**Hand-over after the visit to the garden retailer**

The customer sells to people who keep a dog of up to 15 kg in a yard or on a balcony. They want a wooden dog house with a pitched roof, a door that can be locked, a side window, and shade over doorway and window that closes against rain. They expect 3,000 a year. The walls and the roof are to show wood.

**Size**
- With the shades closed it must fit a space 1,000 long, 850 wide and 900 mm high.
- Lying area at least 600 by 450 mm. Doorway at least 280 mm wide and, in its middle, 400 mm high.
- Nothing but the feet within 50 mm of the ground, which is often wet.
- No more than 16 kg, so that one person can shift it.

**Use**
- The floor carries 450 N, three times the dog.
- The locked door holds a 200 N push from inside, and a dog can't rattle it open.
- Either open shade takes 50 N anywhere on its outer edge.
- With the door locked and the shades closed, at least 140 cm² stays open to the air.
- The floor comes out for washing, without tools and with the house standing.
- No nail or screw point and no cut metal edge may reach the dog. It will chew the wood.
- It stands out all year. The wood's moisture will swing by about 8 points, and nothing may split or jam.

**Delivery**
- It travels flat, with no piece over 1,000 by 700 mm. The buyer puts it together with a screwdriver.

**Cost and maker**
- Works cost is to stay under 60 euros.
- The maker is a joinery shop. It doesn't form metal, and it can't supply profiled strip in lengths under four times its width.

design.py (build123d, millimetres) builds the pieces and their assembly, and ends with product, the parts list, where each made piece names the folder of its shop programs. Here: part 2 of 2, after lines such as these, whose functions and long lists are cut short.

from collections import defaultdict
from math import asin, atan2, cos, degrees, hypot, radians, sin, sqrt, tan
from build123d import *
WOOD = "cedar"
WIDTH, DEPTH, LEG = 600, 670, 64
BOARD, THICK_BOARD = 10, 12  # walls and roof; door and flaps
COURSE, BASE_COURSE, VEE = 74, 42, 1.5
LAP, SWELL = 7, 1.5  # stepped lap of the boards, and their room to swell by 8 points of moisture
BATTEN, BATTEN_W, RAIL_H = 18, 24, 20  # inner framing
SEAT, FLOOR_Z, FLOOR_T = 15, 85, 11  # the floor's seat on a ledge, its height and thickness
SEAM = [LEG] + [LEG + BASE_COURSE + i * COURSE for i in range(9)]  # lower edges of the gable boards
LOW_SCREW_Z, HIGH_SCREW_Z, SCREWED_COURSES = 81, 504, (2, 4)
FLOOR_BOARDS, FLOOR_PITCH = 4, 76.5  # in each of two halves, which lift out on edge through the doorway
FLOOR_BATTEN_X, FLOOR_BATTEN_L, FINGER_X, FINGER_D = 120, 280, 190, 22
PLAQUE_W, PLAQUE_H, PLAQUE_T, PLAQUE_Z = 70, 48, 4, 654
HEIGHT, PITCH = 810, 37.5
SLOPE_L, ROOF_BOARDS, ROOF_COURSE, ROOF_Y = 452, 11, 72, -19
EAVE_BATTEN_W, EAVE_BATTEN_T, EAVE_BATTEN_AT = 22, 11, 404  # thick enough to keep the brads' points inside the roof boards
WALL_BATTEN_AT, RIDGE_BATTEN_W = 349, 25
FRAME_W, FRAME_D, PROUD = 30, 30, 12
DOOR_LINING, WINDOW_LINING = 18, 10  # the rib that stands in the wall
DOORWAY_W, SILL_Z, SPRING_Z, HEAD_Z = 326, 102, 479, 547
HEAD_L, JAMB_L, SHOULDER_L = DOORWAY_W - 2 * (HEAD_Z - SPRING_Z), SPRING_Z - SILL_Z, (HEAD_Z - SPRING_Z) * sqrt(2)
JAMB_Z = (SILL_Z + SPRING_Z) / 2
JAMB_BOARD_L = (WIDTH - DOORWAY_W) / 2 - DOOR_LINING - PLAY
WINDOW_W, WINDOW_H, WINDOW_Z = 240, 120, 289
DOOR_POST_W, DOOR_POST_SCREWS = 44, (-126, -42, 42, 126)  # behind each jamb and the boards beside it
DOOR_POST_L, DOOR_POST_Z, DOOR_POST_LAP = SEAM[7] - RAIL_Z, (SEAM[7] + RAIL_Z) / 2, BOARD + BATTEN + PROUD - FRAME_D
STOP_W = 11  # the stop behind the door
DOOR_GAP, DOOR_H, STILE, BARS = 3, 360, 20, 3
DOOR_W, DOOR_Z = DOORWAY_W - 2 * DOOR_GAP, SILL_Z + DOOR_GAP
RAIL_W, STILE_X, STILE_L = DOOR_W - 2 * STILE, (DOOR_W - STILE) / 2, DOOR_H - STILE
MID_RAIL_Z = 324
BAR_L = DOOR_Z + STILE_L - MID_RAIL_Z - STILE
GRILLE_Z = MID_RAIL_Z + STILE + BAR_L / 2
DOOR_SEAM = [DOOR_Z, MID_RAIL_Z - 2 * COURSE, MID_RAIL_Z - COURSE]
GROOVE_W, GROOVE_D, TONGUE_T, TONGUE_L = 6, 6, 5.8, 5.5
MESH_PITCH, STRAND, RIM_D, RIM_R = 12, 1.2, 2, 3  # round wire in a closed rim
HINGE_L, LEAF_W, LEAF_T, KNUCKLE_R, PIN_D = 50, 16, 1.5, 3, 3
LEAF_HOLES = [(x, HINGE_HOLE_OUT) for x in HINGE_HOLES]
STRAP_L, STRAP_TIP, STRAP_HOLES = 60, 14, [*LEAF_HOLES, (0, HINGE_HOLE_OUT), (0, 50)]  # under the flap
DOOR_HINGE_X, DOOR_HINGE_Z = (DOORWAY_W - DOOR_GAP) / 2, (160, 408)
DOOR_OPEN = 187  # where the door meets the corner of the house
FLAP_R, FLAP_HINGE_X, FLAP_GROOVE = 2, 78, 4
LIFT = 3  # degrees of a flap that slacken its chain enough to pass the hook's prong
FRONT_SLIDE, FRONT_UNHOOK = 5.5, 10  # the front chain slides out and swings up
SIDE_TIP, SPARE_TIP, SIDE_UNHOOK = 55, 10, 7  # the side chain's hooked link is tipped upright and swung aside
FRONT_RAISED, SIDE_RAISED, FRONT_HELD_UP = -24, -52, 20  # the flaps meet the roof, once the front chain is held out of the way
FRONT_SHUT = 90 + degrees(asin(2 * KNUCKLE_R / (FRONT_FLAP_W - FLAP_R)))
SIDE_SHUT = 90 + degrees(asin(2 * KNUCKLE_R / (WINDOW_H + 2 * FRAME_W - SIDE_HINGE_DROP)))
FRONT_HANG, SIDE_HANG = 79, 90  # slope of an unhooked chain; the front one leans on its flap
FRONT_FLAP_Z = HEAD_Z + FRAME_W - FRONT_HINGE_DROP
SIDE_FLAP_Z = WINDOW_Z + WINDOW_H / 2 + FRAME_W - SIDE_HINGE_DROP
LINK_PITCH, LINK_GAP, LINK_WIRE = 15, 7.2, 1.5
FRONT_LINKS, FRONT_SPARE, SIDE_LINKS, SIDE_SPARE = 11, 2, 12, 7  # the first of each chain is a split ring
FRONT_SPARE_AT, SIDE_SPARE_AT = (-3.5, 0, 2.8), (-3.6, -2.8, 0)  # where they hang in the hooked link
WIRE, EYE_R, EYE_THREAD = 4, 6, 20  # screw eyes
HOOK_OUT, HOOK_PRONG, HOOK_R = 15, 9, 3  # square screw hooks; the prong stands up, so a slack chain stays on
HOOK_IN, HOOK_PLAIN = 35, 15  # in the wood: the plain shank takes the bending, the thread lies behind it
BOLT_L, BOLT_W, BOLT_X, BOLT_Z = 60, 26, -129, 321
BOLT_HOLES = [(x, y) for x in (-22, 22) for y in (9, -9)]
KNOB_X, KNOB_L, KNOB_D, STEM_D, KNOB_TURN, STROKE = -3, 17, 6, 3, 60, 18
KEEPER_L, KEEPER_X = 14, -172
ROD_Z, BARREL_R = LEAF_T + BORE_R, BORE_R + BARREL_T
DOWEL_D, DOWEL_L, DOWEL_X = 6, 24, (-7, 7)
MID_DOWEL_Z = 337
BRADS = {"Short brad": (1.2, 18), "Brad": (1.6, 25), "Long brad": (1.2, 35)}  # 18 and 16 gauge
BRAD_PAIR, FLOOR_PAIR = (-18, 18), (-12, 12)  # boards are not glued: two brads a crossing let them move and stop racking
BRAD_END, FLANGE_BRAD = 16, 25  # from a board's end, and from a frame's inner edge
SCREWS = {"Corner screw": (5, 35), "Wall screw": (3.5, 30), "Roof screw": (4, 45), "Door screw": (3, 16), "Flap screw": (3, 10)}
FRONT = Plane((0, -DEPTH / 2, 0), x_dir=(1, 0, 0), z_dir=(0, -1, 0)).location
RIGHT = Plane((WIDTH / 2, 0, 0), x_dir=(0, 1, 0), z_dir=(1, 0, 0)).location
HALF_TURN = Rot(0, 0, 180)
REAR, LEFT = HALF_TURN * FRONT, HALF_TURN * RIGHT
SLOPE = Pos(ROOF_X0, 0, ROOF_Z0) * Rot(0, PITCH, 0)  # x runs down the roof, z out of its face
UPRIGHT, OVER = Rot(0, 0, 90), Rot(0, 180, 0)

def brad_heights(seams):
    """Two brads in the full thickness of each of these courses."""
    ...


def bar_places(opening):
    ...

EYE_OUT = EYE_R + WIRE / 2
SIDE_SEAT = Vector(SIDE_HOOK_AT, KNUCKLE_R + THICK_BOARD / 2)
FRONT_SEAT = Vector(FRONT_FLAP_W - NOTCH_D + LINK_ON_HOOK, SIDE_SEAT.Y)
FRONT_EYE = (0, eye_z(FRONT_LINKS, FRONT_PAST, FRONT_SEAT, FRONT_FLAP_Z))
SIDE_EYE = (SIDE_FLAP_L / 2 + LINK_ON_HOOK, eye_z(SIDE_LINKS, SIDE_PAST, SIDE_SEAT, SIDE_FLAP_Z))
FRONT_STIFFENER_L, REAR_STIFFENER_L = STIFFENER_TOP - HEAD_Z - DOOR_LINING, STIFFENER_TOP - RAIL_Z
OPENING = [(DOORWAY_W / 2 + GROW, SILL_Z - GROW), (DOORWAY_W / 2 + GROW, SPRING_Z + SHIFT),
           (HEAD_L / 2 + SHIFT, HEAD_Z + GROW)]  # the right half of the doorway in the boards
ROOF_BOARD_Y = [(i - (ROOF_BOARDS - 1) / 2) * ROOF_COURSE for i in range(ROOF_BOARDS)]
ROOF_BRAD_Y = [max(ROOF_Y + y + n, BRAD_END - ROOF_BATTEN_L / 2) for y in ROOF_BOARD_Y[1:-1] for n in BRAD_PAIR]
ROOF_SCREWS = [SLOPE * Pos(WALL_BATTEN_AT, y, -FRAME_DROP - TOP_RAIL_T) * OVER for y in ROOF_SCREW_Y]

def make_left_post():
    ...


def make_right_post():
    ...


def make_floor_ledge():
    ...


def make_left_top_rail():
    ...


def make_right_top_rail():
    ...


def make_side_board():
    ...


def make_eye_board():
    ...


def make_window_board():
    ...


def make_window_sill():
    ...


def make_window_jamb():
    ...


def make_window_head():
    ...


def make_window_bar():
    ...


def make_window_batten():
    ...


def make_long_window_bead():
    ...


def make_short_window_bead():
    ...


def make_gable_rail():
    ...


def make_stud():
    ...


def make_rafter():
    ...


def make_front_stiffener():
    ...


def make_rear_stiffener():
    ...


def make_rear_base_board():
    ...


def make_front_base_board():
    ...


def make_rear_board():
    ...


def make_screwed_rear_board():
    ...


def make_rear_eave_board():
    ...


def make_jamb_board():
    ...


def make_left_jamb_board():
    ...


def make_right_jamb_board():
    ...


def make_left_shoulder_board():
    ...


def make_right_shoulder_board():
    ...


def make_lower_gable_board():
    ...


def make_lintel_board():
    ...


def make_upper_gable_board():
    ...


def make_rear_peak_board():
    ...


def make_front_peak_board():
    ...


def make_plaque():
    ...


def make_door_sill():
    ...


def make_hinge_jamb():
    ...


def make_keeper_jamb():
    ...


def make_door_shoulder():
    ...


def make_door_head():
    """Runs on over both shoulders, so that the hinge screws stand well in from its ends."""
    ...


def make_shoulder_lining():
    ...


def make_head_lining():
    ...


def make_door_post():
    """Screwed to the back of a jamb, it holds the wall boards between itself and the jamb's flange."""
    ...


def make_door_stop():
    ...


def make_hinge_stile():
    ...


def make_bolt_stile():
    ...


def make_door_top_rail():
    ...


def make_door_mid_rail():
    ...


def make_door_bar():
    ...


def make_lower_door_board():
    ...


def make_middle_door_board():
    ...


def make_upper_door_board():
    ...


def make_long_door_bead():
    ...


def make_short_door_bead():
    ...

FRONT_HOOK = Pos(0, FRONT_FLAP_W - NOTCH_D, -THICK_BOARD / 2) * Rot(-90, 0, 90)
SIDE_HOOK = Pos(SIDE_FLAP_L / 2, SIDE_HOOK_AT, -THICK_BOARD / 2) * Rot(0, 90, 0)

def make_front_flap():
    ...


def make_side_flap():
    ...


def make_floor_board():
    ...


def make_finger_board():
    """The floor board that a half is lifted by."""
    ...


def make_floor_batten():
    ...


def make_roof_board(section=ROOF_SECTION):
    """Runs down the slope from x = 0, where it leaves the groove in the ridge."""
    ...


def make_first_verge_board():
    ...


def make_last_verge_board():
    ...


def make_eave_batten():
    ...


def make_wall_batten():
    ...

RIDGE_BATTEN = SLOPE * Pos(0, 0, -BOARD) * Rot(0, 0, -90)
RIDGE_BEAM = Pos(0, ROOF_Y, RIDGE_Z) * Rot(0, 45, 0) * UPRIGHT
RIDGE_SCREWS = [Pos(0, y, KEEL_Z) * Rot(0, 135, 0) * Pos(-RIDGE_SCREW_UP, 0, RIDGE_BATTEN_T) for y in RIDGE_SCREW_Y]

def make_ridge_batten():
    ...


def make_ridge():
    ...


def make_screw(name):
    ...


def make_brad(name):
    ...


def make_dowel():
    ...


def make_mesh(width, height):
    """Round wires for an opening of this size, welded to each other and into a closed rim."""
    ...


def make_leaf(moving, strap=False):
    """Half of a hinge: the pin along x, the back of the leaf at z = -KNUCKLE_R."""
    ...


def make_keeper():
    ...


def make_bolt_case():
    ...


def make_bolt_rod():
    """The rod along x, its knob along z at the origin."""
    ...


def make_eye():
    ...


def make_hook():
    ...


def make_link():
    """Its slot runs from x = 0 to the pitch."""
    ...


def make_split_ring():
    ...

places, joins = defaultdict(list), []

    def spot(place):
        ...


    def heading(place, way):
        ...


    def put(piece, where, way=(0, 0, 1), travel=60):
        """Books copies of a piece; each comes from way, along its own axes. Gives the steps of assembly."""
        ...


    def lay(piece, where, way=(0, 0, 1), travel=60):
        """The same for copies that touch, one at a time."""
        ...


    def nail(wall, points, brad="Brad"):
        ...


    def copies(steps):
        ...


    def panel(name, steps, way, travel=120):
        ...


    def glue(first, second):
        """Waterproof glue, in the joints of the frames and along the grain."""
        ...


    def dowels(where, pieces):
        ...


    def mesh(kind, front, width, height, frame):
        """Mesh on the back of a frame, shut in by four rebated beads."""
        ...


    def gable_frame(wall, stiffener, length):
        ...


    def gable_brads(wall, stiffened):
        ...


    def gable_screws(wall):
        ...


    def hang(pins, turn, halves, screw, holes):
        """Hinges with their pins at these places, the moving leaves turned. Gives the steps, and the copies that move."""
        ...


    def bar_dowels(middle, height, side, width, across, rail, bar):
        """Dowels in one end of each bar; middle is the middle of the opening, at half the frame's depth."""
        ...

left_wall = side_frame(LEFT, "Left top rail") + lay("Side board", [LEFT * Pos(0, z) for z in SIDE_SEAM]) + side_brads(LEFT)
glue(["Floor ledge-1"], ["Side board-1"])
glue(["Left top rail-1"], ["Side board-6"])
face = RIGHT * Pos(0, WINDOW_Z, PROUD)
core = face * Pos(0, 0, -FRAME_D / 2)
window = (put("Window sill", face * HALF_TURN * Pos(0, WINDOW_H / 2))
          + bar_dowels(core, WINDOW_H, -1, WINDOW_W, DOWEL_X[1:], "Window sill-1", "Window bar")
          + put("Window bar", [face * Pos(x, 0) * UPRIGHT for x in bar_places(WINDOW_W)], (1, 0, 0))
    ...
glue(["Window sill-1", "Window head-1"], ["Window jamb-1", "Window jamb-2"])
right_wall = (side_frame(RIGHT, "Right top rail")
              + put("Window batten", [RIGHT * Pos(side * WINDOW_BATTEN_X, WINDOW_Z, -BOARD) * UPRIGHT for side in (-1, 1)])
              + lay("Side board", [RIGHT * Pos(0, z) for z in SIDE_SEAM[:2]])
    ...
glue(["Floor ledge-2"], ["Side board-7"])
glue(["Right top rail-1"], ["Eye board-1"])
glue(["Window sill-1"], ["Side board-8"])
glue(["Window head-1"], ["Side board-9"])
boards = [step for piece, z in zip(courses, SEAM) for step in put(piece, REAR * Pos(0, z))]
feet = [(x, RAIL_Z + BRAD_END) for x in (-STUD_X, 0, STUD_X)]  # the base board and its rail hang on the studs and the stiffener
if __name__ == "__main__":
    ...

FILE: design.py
    rear_wall = gable_frame(REAR, "Rear stiffener", REAR_STIFFENER_L) + boards + gable_brads(REAR, range(1, 9)) + nail(REAR, feet)
    glue(["Gable rail-1"], ["Rear base board-1"])

    # Front wall with the door surround
    posts = [FRONT * Pos(side * DOORWAY_W / 2, DOOR_POST_Z, -BOARD - BATTEN) * OVER * Rot(0, 0, side * 90) for side in (-1, 1)]
    front_wall = (gable_frame(FRONT, "Front stiffener", FRONT_STIFFENER_L) + put("Door post", posts, (0, 0, -1))
                  + put("Front base board", FRONT * Pos(0, LEG)))
    for side, hand in ((-1, "Left"), (1, "Right")):
        for i in range(1, 6):
            piece = f"{hand} jamb board" if i in SCREWED_COURSES else "Jamb board"
            front_wall += put(piece, FRONT * Pos(side * (WIDTH - JAMB_BOARD_L) / 2, SEAM[i]))
        front_wall += put(f"{hand} shoulder board", FRONT * Pos(side * WIDTH / 4, SEAM[6]))
    for i, piece in enumerate(["Lintel board", "Upper gable board", "Front peak board"], 7):
        front_wall += put(piece, FRONT * Pos(0, SEAM[i]))
    face = FRONT * Pos(0, 0, PROUD)
    sill, head = face * Pos(0, SILL_Z) * HALF_TURN, face * Pos(0, HEAD_Z)
    shoulders = [face * Pos(side * (DOORWAY_W + HEAD_L) / 4, (SPRING_Z + HEAD_Z) / 2) * Rot(0, 0, -side * 45) for side in (-1, 1)]
    along_head = [head * Pos(side * HEAD_L / 5, 0) for side in (-1, 1)]
    stop = face * Pos(STOP_W - DOORWAY_W / 2, DOOR_Z + DOOR_H / 2, -FRAME_D - DOOR_POST_LAP / 2) * Rot(0, 90, 90)
    front_wall += (gable_brads(FRONT, [7])
                   + nail(FRONT, [(side * (OPENING[0][0] + BRAD_END), z) for side in (-1, 1) for z in brad_heights(SEAM[1:7])])
                   + put("Door sill", sill)
                   + put("Keeper jamb", face * Pos(-DOORWAY_W / 2, JAMB_Z) * UPRIGHT)
                   + put("Hinge jamb", face * Pos(DOORWAY_W / 2, JAMB_Z) * Rot(0, 0, -90))
                   + put("Wall screw", [post * Pos(x, DOOR_LINING / 2) for post in posts for x in DOOR_POST_SCREWS])
                   + put("Long brad", [sill * Pos(x * DOORWAY_W / 3, 0, -(PROUD + BOARD + FRAME_D) / 2) * Rot(90, 0, 0) for x in (-1, 0, 1)])
                   + put("Shoulder lining", shoulders) + put("Head lining", head)
                   + put("Door shoulder", shoulders[0] * OVER * Pos(0, 0, PROUD), (0, 0, -1)) + put("Door shoulder", shoulders[1])
                   + put("Door head", head) + put("Brad", [p * Pos(0, DOOR_LINING / 2) for p in along_head + shoulders])
                   + put("Short brad", [p * Pos(0, FLANGE_BRAD, -PROUD - BOARD) * OVER for p in along_head])
                   + put("Door stop", stop) + nail(stop, [(x * DOOR_H / 3, 0) for x in (-1, 0, 1)])
                   + put("Plaque", FRONT * Pos(0, PLAQUE_Z, PLAQUE_T)))
    for i, jamb in enumerate(["Keeper jamb-1", "Hinge jamb-1"], 1):
        glue([jamb], ["Door sill-1", f"Door post-{i}", f"Door shoulder-{i}", f"Shoulder lining-{i}"])
        glue([f"Shoulder lining-{i}"], [f"Door shoulder-{i}", "Head lining-1", "Door head-1"])
    glue(["Door head-1"], ["Door shoulder-1", "Door shoulder-2", "Head lining-1", "Lintel board-1"])
    glue(["Door sill-1", "Gable rail-2"], ["Front base board-1"])
    glue(["Door sill-1"], ["Gable rail-2"])
    glue(["Door stop-1"], ["Door post-1"])
    glue(["Plaque-1"], ["Upper gable board-2"])

    # Door
    core = face * Pos(0, 0, -FRAME_D / 2)
    top_z = DOOR_Z + STILE_L
    case = face * Pos(BOLT_X, BOLT_Z)
    door = (put("Bolt stile", face * Pos(-STILE_X, DOOR_Z) * UPRIGHT)
            + dowels([core * Pos(-RAIL_W / 2, MID_DOWEL_Z, n) * Rot(0, 90, 0) for n in DOWEL_X], ["Bolt stile-1", "Door mid rail-1"])
            + put("Door mid rail", face * Pos(0, MID_RAIL_Z + STILE / 2), (1, 0, 0))
            + [step for piece, z in zip(["Lower door board", "Middle door board", "Upper door board"], DOOR_SEAM)
               for step in put(piece, face * Pos(0, z), (1, 0, 0), 320)]
            + dowels([core * Pos(RAIL_W / 2, MID_DOWEL_Z, n) * Rot(0, 90, 0) for n in DOWEL_X], ["Hinge stile-1", "Door mid rail-1"])
            + put("Hinge stile", face * Pos(STILE_X, DOOR_Z) * UPRIGHT, (0, -1, 0))
            + bar_dowels(core * Pos(0, GRILLE_Z), BAR_L, -1, RAIL_W, DOWEL_X, "Door mid rail-1", "Door bar")
            + put("Door bar", [face * Pos(x, GRILLE_Z) * UPRIGHT for x in bar_places(RAIL_W)], (1, 0, 0))
            + bar_dowels(core * Pos(0, GRILLE_Z), BAR_L, 1, RAIL_W, DOWEL_X, "Door top rail-1", "Door bar")
            + dowels([core * Pos(-STILE_X, top_z, n) * Rot(-90, 0, 0) for n in DOWEL_X], ["Bolt stile-1", "Door top rail-1"])
            + dowels([core * Pos(STILE_X, top_z, n) * Rot(-90, 0, 0) for n in DOWEL_X], ["Hinge stile-1", "Door top rail-1"])
            + put("Door top rail", face * Pos(0, top_z + STILE / 2), (0, 1, 0))
            + put("Brad", [face * Pos(side * DOOR_W / 2, DOOR_SEAM[1] + COURSE / 2, TONGUE_T / 2 - THICK_BOARD) * Rot(0, side * 90, 0)
                           for side in (-1, 1)])
            + mesh("door", face * Pos(0, GRILLE_Z), RAIL_W, BAR_L, ["Door top rail-1", "Door mid rail-1", "Hinge stile-1", "Bolt stile-1"]))
    glue(["Bolt stile-1", "Hinge stile-1"], ["Lower door board-1"])  # it is the bottom rail; the pinned one above can move
    glue(["Door mid rail-1"], ["Upper door board-1"])
    rod = case * Pos(KNOB_X, 0, ROD_Z)
    door += [{"put": copies(put("Bolt case", case) + put("Bolt rod", rod * Rot(KNOB_TURN, 0, 0))), "from": [0, -1, 0], "travel": 40}]
    door += (put("Door screw", [case * Pos(x, y, LEAF_T) for x, y in BOLT_HOLES[:3]])
             + put("Flap screw", case * Pos(*BOLT_HOLES[3], LEAF_T)))
    door_pins = [face * Pos(DOOR_HINGE_X, z, KNUCKLE_R) * UPRIGHT for z in DOOR_HINGE_Z]
    hinges, to_jamb, to_door, door_hinges = hang(door_pins, Rot(), ["Fixed leaf", "Moving leaf"], "Door screw", LEAF_HOLES)
    keeper = face * Pos(KEEPER_X, BOLT_Z)

    front_wall += (panel("door", door + hinges + to_door, (0, -1, 0)) + to_jamb + put("Keeper", keeper, (-1, 0, 0), 30)
                   + put("Door screw", [keeper * Pos(0, y, LEAF_T) for _, y in BOLT_HOLES[:2]]))

    # Flaps and their chains. To let a flap down, the hand lifts it a little and takes the slack chain off its hook.
    bodies = {"house": [], "door": [c for c in copies(door) if c != "Bolt rod-1"] + door_hinges, "bolt": ["Bolt rod-1"]}
    joints, chains, hanging, hooked = [], [], {}, {}
    lifted = {"front flap": -LIFT, "side flap": -LIFT}
    unhooked = {"front unhook": -FRONT_UNHOOK, "side unhook": SIDE_UNHOOK}
    straight = dict.fromkeys(unhooked, 0)

    def chain(name, wall, z, eye, seat, slide, tip, links, spare, spare_at, unhook_axis, slope):
        def on_hook(lift, slide, tip):
            reach = (seat + (slide, 0)).rotate(Axis.Z, lift) + (PROUD + KNUCKLE_R - EYE_OUT, z - eye[1])
            return degrees(atan2(-reach.Y, reach.X) - asin((LINK_PITCH - WIRE) * sin(radians(tip)) / reach.length))

        rise = on_hook(0, 0, 0)
        pivot = wall * Pos(*eye, EYE_OUT) * Rot(0, -90, 0) * Rot(0, 0, -rise)  # x runs down the chain
        starts = [pivot * Pos(EYE_R - WIRE / 2 + i * LINK_PITCH, 0, 0) for i in range(links + 1)]
        drop = starts.pop() * Pos(spare_at) * Rot(0, 0, rise - 90)
        starts += [drop * Pos(LINK_WIRE / 2 + i * LINK_PITCH, 0, 0) for i in range(spare)]
        ring, *rest = [start * Rot(90 * (1 - i % 2), 0, 0) for i, start in enumerate(starts)]
        run = copies(put("Split ring", ring) + lay("Link", rest))
        chains.extend({"put": [link], "in_place": "threaded"} for link in run[1:])  # the whole length goes on at once
        chains.append({"put": run[:1], "in_place": "opened"})
        along, on = heading(wall, (1, 0, 0)), "house"
        folds = [(0, "chain", "top links", pivot, along, {}), (2, "unhook", "chain", starts[2], heading(pivot, unhook_axis), {}),
                 (links, "spare", "spare links", drop, along, {})]
        if tip:
            folds.insert(2, (links - 1, "link", "hooked link", starts[links - 1] * Pos(LINK_WIRE / 2, 0, 0), along,
                             {"after": {f"{name} unhook": unhooked[f"{name} unhook"]}}))
            lifted.update({f"{name} link": tip, f"{name} spare": SPARE_TIP - tip})
            hanging[f"{name} link"] = 0
        for (first, joint, body, at, axis, more), end in zip(folds, [fold[0] for fold in folds[1:]] + [None]):
            joints.append({"name": f"{name} {joint}", "type": "hinge", "on": on, "moves": f"{name} {body}", "at": spot(at),
                           "axis": axis, "slack": True, **more})
            on = f"{name} {body}"
            bodies[on] = run[first:end]
            joins.extend([a, b, "linked"] for a, b in zip(bodies[on], bodies[on][1:]))
        hooked[name] = run[links - 1]
        lifted[f"{name} chain"] = on_hook(LIFT, slide, tip) - rise
        hanging.update({f"{name} chain": slope - rise, f"{name} spare": rise - slope})
        return put("Eye", wall * Pos(eye))

    def awning(name, wall, z, hook, swing, freed):
        """A flap that its chain holds level."""
        pins = [wall * Pos(x, z, PROUD + KNUCKLE_R) for x in (-FLAP_HINGE_X, FLAP_HINGE_X)]
        flap = wall * Pos(0, z + KNUCKLE_R, PROUD + KNUCKLE_R) * Rot(90, 0, 0)
        steps = put(f"{name.title()} flap", flap) + put("Hook", flap * hook)
        hinges, to_frame, to_flap, moving = hang(pins, Rot(90, 0, 0), ["Tee leaf", "Strap leaf"], "Flap screw", STRAP_HOLES)
        bodies[f"{name} flap"] = copies(steps) + moving
        joints.append({"name": f"{name} flap", "type": "hinge", "on": "house", "moves": f"{name} flap", "at": spot(pins[0]),
                       "axis": heading(wall, (1, 0, 0)), "range": swing, "holds_by": [copies(steps)[1], hooked[name]],
                       "after": freed})
        return panel(f"{name} flap", steps + hinges + to_flap, heading(wall, (0, 0, 1))) + to_frame

    front_wall += (chain("front", FRONT, FRONT_FLAP_Z, FRONT_EYE, FRONT_SEAT, FRONT_SLIDE, 0, FRONT_LINKS, FRONT_SPARE,
                         FRONT_SPARE_AT, (0, 0, -1), FRONT_HANG)
                   + awning("front", FRONT, FRONT_FLAP_Z, FRONT_HOOK, [FRONT_RAISED, FRONT_SHUT],
                            {"front unhook": -FRONT_UNHOOK, "front chain": -FRONT_HELD_UP}))
    right_wall += (chain("side", RIGHT, SIDE_FLAP_Z, SIDE_EYE, SIDE_SEAT, 0, SIDE_TIP, SIDE_LINKS, SIDE_SPARE,
                         SIDE_SPARE_AT, (0, 1, 0), SIDE_HANG)
                   + awning("side", RIGHT, SIDE_FLAP_Z, SIDE_HOOK, [SIDE_RAISED, SIDE_SHUT], {"side unhook": SIDE_UNHOOK}))

    # Floor, in two loose halves that lie on the ledges and the gable rails
    floor, floor_y = [], [(i - (FLOOR_BOARDS - 1) / 2) * FLOOR_PITCH for i in range(FLOOR_BOARDS)]
    for name, turn, rail in (("rear floor", Rot(), "Gable rail-1"), ("front floor", HALF_TURN, "Gable rail-2")):
        top = turn * Pos(0, FLOOR_BOARDS * FLOOR_PITCH / 2, FLOOR_Z)
        battens = put("Floor batten", [top * Pos(side * FLOOR_BATTEN_X, 0, -FLOOR_T) * UPRIGHT for side in (-1, 1)])
        boards = [step for i, y in enumerate(floor_y) for step in put("Finger board" if i == 1 else "Floor board", top * Pos(0, y))]
        brads = nail(top, [(side * FLOOR_BATTEN_X, y + n) for side in (-1, 1) for y in floor_y for n in FLOOR_PAIR])
        floor += panel(name, battens + boards + brads, (0, 0, 1), HEIGHT)
        joins += [[board, f"Floor ledge-{i}", "rests"] for board in copies(boards) for i in (1, 2)] + [[copies(boards)[-1], rail, "rests"]]

    # Roof: both slopes are screwed to the ridge from below, then the whole is set on the walls and screwed from inside
    roof = put("Ridge", RIDGE_BEAM)
    for name, turn, side in (("right roof", Rot(), 1), ("left roof", HALF_TURN, -1)):
        slope = Pos(0, ROOF_Y, 0) * turn * SLOPE
        eave = slope * Pos(EAVE_BATTEN_AT, 0, -BOARD)
        steps = (put("Ridge batten", turn * RIDGE_BATTEN) + put("Wall batten", turn * SLOPE * Pos(WALL_BATTEN_AT, 0, -BOARD) * UPRIGHT)
                 + put("Eave batten", eave * UPRIGHT))
        for piece, y in zip(["First verge board", *["Roof board"] * (ROOF_BOARDS - 2), "Last verge board"], ROOF_BOARD_Y):
            steps += put(piece, slope * Pos(0, y - (ROOF_COURSE - SWELL) / 2), (0, 1, 0))
        boards = copies(steps)[3:]
        joins += [[*boards[:2], "glue"], [*boards[-2:], "glue"]]  # the verge boards lie beyond the inner battens
        steps += (nail(turn * SLOPE, [(x, side * y) for x in (RIDGE_BATTEN_W / 2, WALL_BATTEN_AT) for y in ROOF_BRAD_Y])
                  + nail(eave * OVER, [(0, y + n, EAVE_BATTEN_T) for y in ROOF_BOARD_Y for n in BRAD_PAIR], "Short brad"))
        roof += panel(name, steps, heading(slope, (1, 0, 0)), 40) + put("Roof screw", [turn * p for p in RIDGE_SCREWS])
    roof = panel("roof", roof, (0, 0, 1), 300)
    for turn in (Rot(), HALF_TURN):
        screws = [turn * p for p in ROOF_SCREWS]
        x, _, z = spot(screws[0] * Pos(0, 0, 60))
        roof.append({"put": copies(put("Roof screw", screws)),
                     "path": [heading(screws[0], (0, 0, 60)), [-x, 0, SPRING_Z - z], [0, -DEPTH, 0]]})  # through the doorway

    order = (panel("rear wall", rear_wall, (0, 1, 0)) + panel("left wall", left_wall, (-1, 0, 0)) + panel("right wall", right_wall, (1, 0, 0))
             + gable_screws(REAR) + panel("front wall", front_wall, (0, -1, 0)) + gable_screws(FRONT)
             + floor + roof + chains)

    def each(piece, solid):
        return [place * solid for place in places[piece]]

    assembly = Compound(children=[
        *each("Left post", make_left_post()),  # Left post
        *each("Right post", make_right_post()),  # Right post
        *each("Floor ledge", make_floor_ledge()),  # Floor ledge
        *each("Left top rail", make_left_top_rail()),  # Left top rail
        *each("Right top rail", make_right_top_rail()),  # Right top rail
        *each("Side board", make_side_board()),  # Side board
        *each("Eye board", make_eye_board()),  # Eye board
        *each("Window board", make_window_board()),  # Window board
        *each("Window sill", make_window_sill()),  # Window sill
        *each("Window jamb", make_window_jamb()),  # Window jamb
        *each("Window head", make_window_head()),  # Window head
        *each("Window bar", make_window_bar()),  # Window bar
        *each("Window batten", make_window_batten()),  # Window batten
        *each("Long window bead", make_long_window_bead()),  # Long window bead
        *each("Short window bead", make_short_window_bead()),  # Short window bead
        *each("Gable rail", make_gable_rail()),  # Gable rail
        *each("Stud", make_stud()),  # Stud
        *each("Rafter", make_rafter()),  # Rafter
        *each("Front stiffener", make_front_stiffener()),  # Front stiffener
        *each("Rear stiffener", make_rear_stiffener()),  # Rear stiffener
        *each("Rear base board", make_rear_base_board()),  # Rear base board
        *each("Front base board", make_front_base_board()),  # Front base board
        *each("Rear board", make_rear_board()),  # Rear board
        *each("Screwed rear board", make_screwed_rear_board()),  # Screwed rear board
        *each("Rear eave board", make_rear_eave_board()),  # Rear eave board
        *each("Jamb board", make_jamb_board()),  # Jamb board
        *each("Left jamb board", make_left_jamb_board()),  # Left jamb board
        *each("Right jamb board", make_right_jamb_board()),  # Right jamb board
        *each("Left shoulder board", make_left_shoulder_board()),  # Left shoulder board
        *each("Right shoulder board", make_right_shoulder_board()),  # Right shoulder board
        *each("Lower gable board", make_lower_gable_board()),  # Lower gable board
        *each("Lintel board", make_lintel_board()),  # Lintel board
        *each("Upper gable board", make_upper_gable_board()),  # Upper gable board
        *each("Rear peak board", make_rear_peak_board()),  # Rear peak board
        *each("Front peak board", make_front_peak_board()),  # Front peak board
        *each("Plaque", make_plaque()),  # Plaque
        *each("Door sill", make_door_sill()),  # Door sill
        *each("Hinge jamb", make_hinge_jamb()),  # Hinge jamb
        *each("Keeper jamb", make_keeper_jamb()),  # Keeper jamb
        *each("Door shoulder", make_door_shoulder()),  # Door shoulder
        *each("Door head", make_door_head()),  # Door head
        *each("Shoulder lining", make_shoulder_lining()),  # Shoulder lining
        *each("Head lining", make_head_lining()),  # Head lining
        *each("Door post", make_door_post()),  # Door post
        *each("Door stop", make_door_stop()),  # Door stop
        *each("Hinge stile", make_hinge_stile()),  # Hinge stile
        *each("Bolt stile", make_bolt_stile()),  # Bolt stile
        *each("Door top rail", make_door_top_rail()),  # Door top rail
        *each("Door mid rail", make_door_mid_rail()),  # Door mid rail
        *each("Door bar", make_door_bar()),  # Door bar
        *each("Lower door board", make_lower_door_board()),  # Lower door board
        *each("Middle door board", make_middle_door_board()),  # Middle door board
        *each("Upper door board", make_upper_door_board()),  # Upper door board
        *each("Long door bead", make_long_door_bead()),  # Long door bead
        *each("Short door bead", make_short_door_bead()),  # Short door bead
        *each("Front flap", make_front_flap()),  # Front flap
        *each("Side flap", make_side_flap()),  # Side flap
        *each("Floor board", make_floor_board()),  # Floor board
        *each("Finger board", make_finger_board()),  # Finger board
        *each("Floor batten", make_floor_batten()),  # Floor batten
        *each("Roof board", make_roof_board()),  # Roof board
        *each("First verge board", make_first_verge_board()),  # First verge board
        *each("Last verge board", make_last_verge_board()),  # Last verge board
        *each("Eave batten", make_eave_batten()),  # Eave batten
        *each("Wall batten", make_wall_batten()),  # Wall batten
        *each("Ridge batten", make_ridge_batten()),  # Ridge batten
        *each("Ridge", make_ridge()),  # Ridge
        *each("Fixed leaf", make_leaf(False)),  # Fixed leaf
        *each("Moving leaf", make_leaf(True)),  # Moving leaf
        *each("Tee leaf", make_leaf(False)),  # Tee leaf
        *each("Strap leaf", make_leaf(True, strap=True)),  # Strap leaf
        *each("Bolt case", make_bolt_case()),  # Bolt case
        *each("Bolt rod", make_bolt_rod()),  # Bolt rod
        *each("Keeper", make_keeper()),  # Keeper
        *each("Door mesh", make_mesh(RAIL_W, BAR_L)),  # Door mesh
        *each("Window mesh", make_mesh(WINDOW_W, WINDOW_H)),  # Window mesh
        *each("Eye", make_eye()),  # Eye
        *each("Hook", make_hook()),  # Hook
        *each("Split ring", make_split_ring()),  # Split ring
        *each("Link", make_link()),  # Link
        *each("Dowel", make_dowel()),  # Dowel
        *each("Corner screw", make_screw("Corner screw")),  # Corner screw
        *each("Wall screw", make_screw("Wall screw")),  # Wall screw
        *each("Roof screw", make_screw("Roof screw")),  # Roof screw
        *each("Door screw", make_screw("Door screw")),  # Door screw
        *each("Flap screw", make_screw("Flap screw")),  # Flap screw
        *each("Short brad", make_brad("Short brad")),  # Short brad
        *each("Brad", make_brad("Brad")),  # Brad
        *each("Long brad", make_brad("Long brad")),  # Long brad
    ])

    def stainless(name, finish="stainless steel", **more):
        return {"bought": name, "material": "stainless steel 304", "finish": finish, **more}

    def screw(name, **more):
        return stainless("WOOD {}x{}".format(*SCREWS[name]), **more)

    def plated(name, finish="zinc steel"):
        return {"bought": name, "material": "mild steel S235", "finish": finish}

    def wire_thread(start, end):
        return [{"male": True, "d": WIRE, "pitch": -1.8, "from": [0, 0, -start], "to": [0, 0, -end]}]

    olive = "#76806f paint"  # lacquered over the plating

    bought = {
        **{name: screw(name) for name in SCREWS}, "Corner screw": screw("Corner screw", finish="black paint"),
        **{name: stainless(f"stainless brad nail {d} x {length}") for name, (d, length) in BRADS.items()},
        "Dowel": {"bought": f"fluted beech dowel {DOWEL_D} x {DOWEL_L}", "material": "beech", "finish": "beech"},
        "Door mesh": plated(f"galvanised mesh of {STRAND} round wire, welded into a closed {RIM_D} rim, for the door"),
        "Window mesh": plated(f"galvanised mesh of {STRAND} round wire, welded into a closed {RIM_D} rim, for the window"),
        **dict.fromkeys(["Fixed leaf", "Moving leaf"], plated("zinc plated butt hinge 50 x 32", finish=olive)),
        **dict.fromkeys(["Tee leaf", "Strap leaf"], plated(f"zinc plated tee hinge {HINGE_L} x {STRAP_L}", finish=olive)),
        **dict.fromkeys(["Bolt case", "Bolt rod"], plated("zinc plated barrel bolt 60", finish=olive)),
        "Keeper": plated("zinc plated keeper for a 6 mm bolt", finish=olive),
        "Eye": stainless(f"stainless screw eye {WIRE} x {EYE_THREAD}", threads=wire_thread(WIRE / 2, EYE_THREAD)),
        "Hook": stainless(f"stainless square screw hook {WIRE} x {HOOK_IN + HOOK_OUT}", threads=wire_thread(HOOK_PLAIN, HOOK_IN)),
        "Split ring": stainless(f"stainless split ring {LINK_PITCH + 2 * LINK_WIRE:g}", material="stainless spring steel 301"),
        "Link": stainless(f"welded stainless chain {LINK_WIRE} x {LINK_PITCH}"),
    }
    made = {name: {"folder": name.lower().replace(" ", "_"), "material": WOOD, "finish": "pine"} for name in places if name not in bought}
    product = {
        "name": "Wooden dog house",
        "yearly": 3000,
        "pieces": {**made, **bought},
        "bodies": bodies,
        "joins": joins,
        "joints": [
            {"name": "door", "type": "hinge", "on": "house", "moves": "door", "at": spot(door_pins[0]), "axis": [0, 0, 1],
             "range": [0, DOOR_OPEN], "after": {"bolt.slide": STROKE, "bolt.turn": -KNOB_TURN}, "holds_by": "hand"},
            {"name": "bolt", "type": "turn-slide", "on": "door", "moves": "bolt", "at": spot(rod), "axis": [1, 0, 0],
             "range": {"slide": [0, STROKE], "turn": [-KNOB_TURN, 0]}, "after": {"bolt.turn": -KNOB_TURN}},
            *joints],
        "stops": [{"joint": "door", "at": 0, "between": ["Bolt stile-1", "Door stop-1"]}],
        "order": order,
        "carries": [{"on": ["Floor board-1", "Floor board-4", "Finger board-1", "Finger board-2"], "newtons": 450}],
        "spec": {"size": [None, None, HEIGHT], "grams": 16000,
                 "loads": [{"on": "Middle door board-1", "newtons": 200, "way": [0, -1, 0]},
                           {"joint": "front flap", "newtons": 50}, {"joint": "side flap", "newtons": 50}]},
        "show": [{"move": move, "seconds": seconds} for move, seconds in [
            ({"bolt.turn": -KNOB_TURN}, 0.3), ({"bolt.slide": STROKE}, 0.3), ({"door": 110}, 1), (lifted, 0.3), (unhooked, 0.3),
            ({"front flap": FRONT_SHUT, "side flap": SIDE_SHUT}, 0.8), (hanging, 0.4), ({"door": 0, **straight}, 0.8),
            ({"bolt.slide": 0, **unhooked}, 0.3), ({"bolt.turn": 0, **{joint: lifted.get(joint, 0) for joint in hanging}}, 0.3),
            (lifted, 0.7), (straight, 0.2), (dict.fromkeys(lifted, 0), 0.3)]],
    }
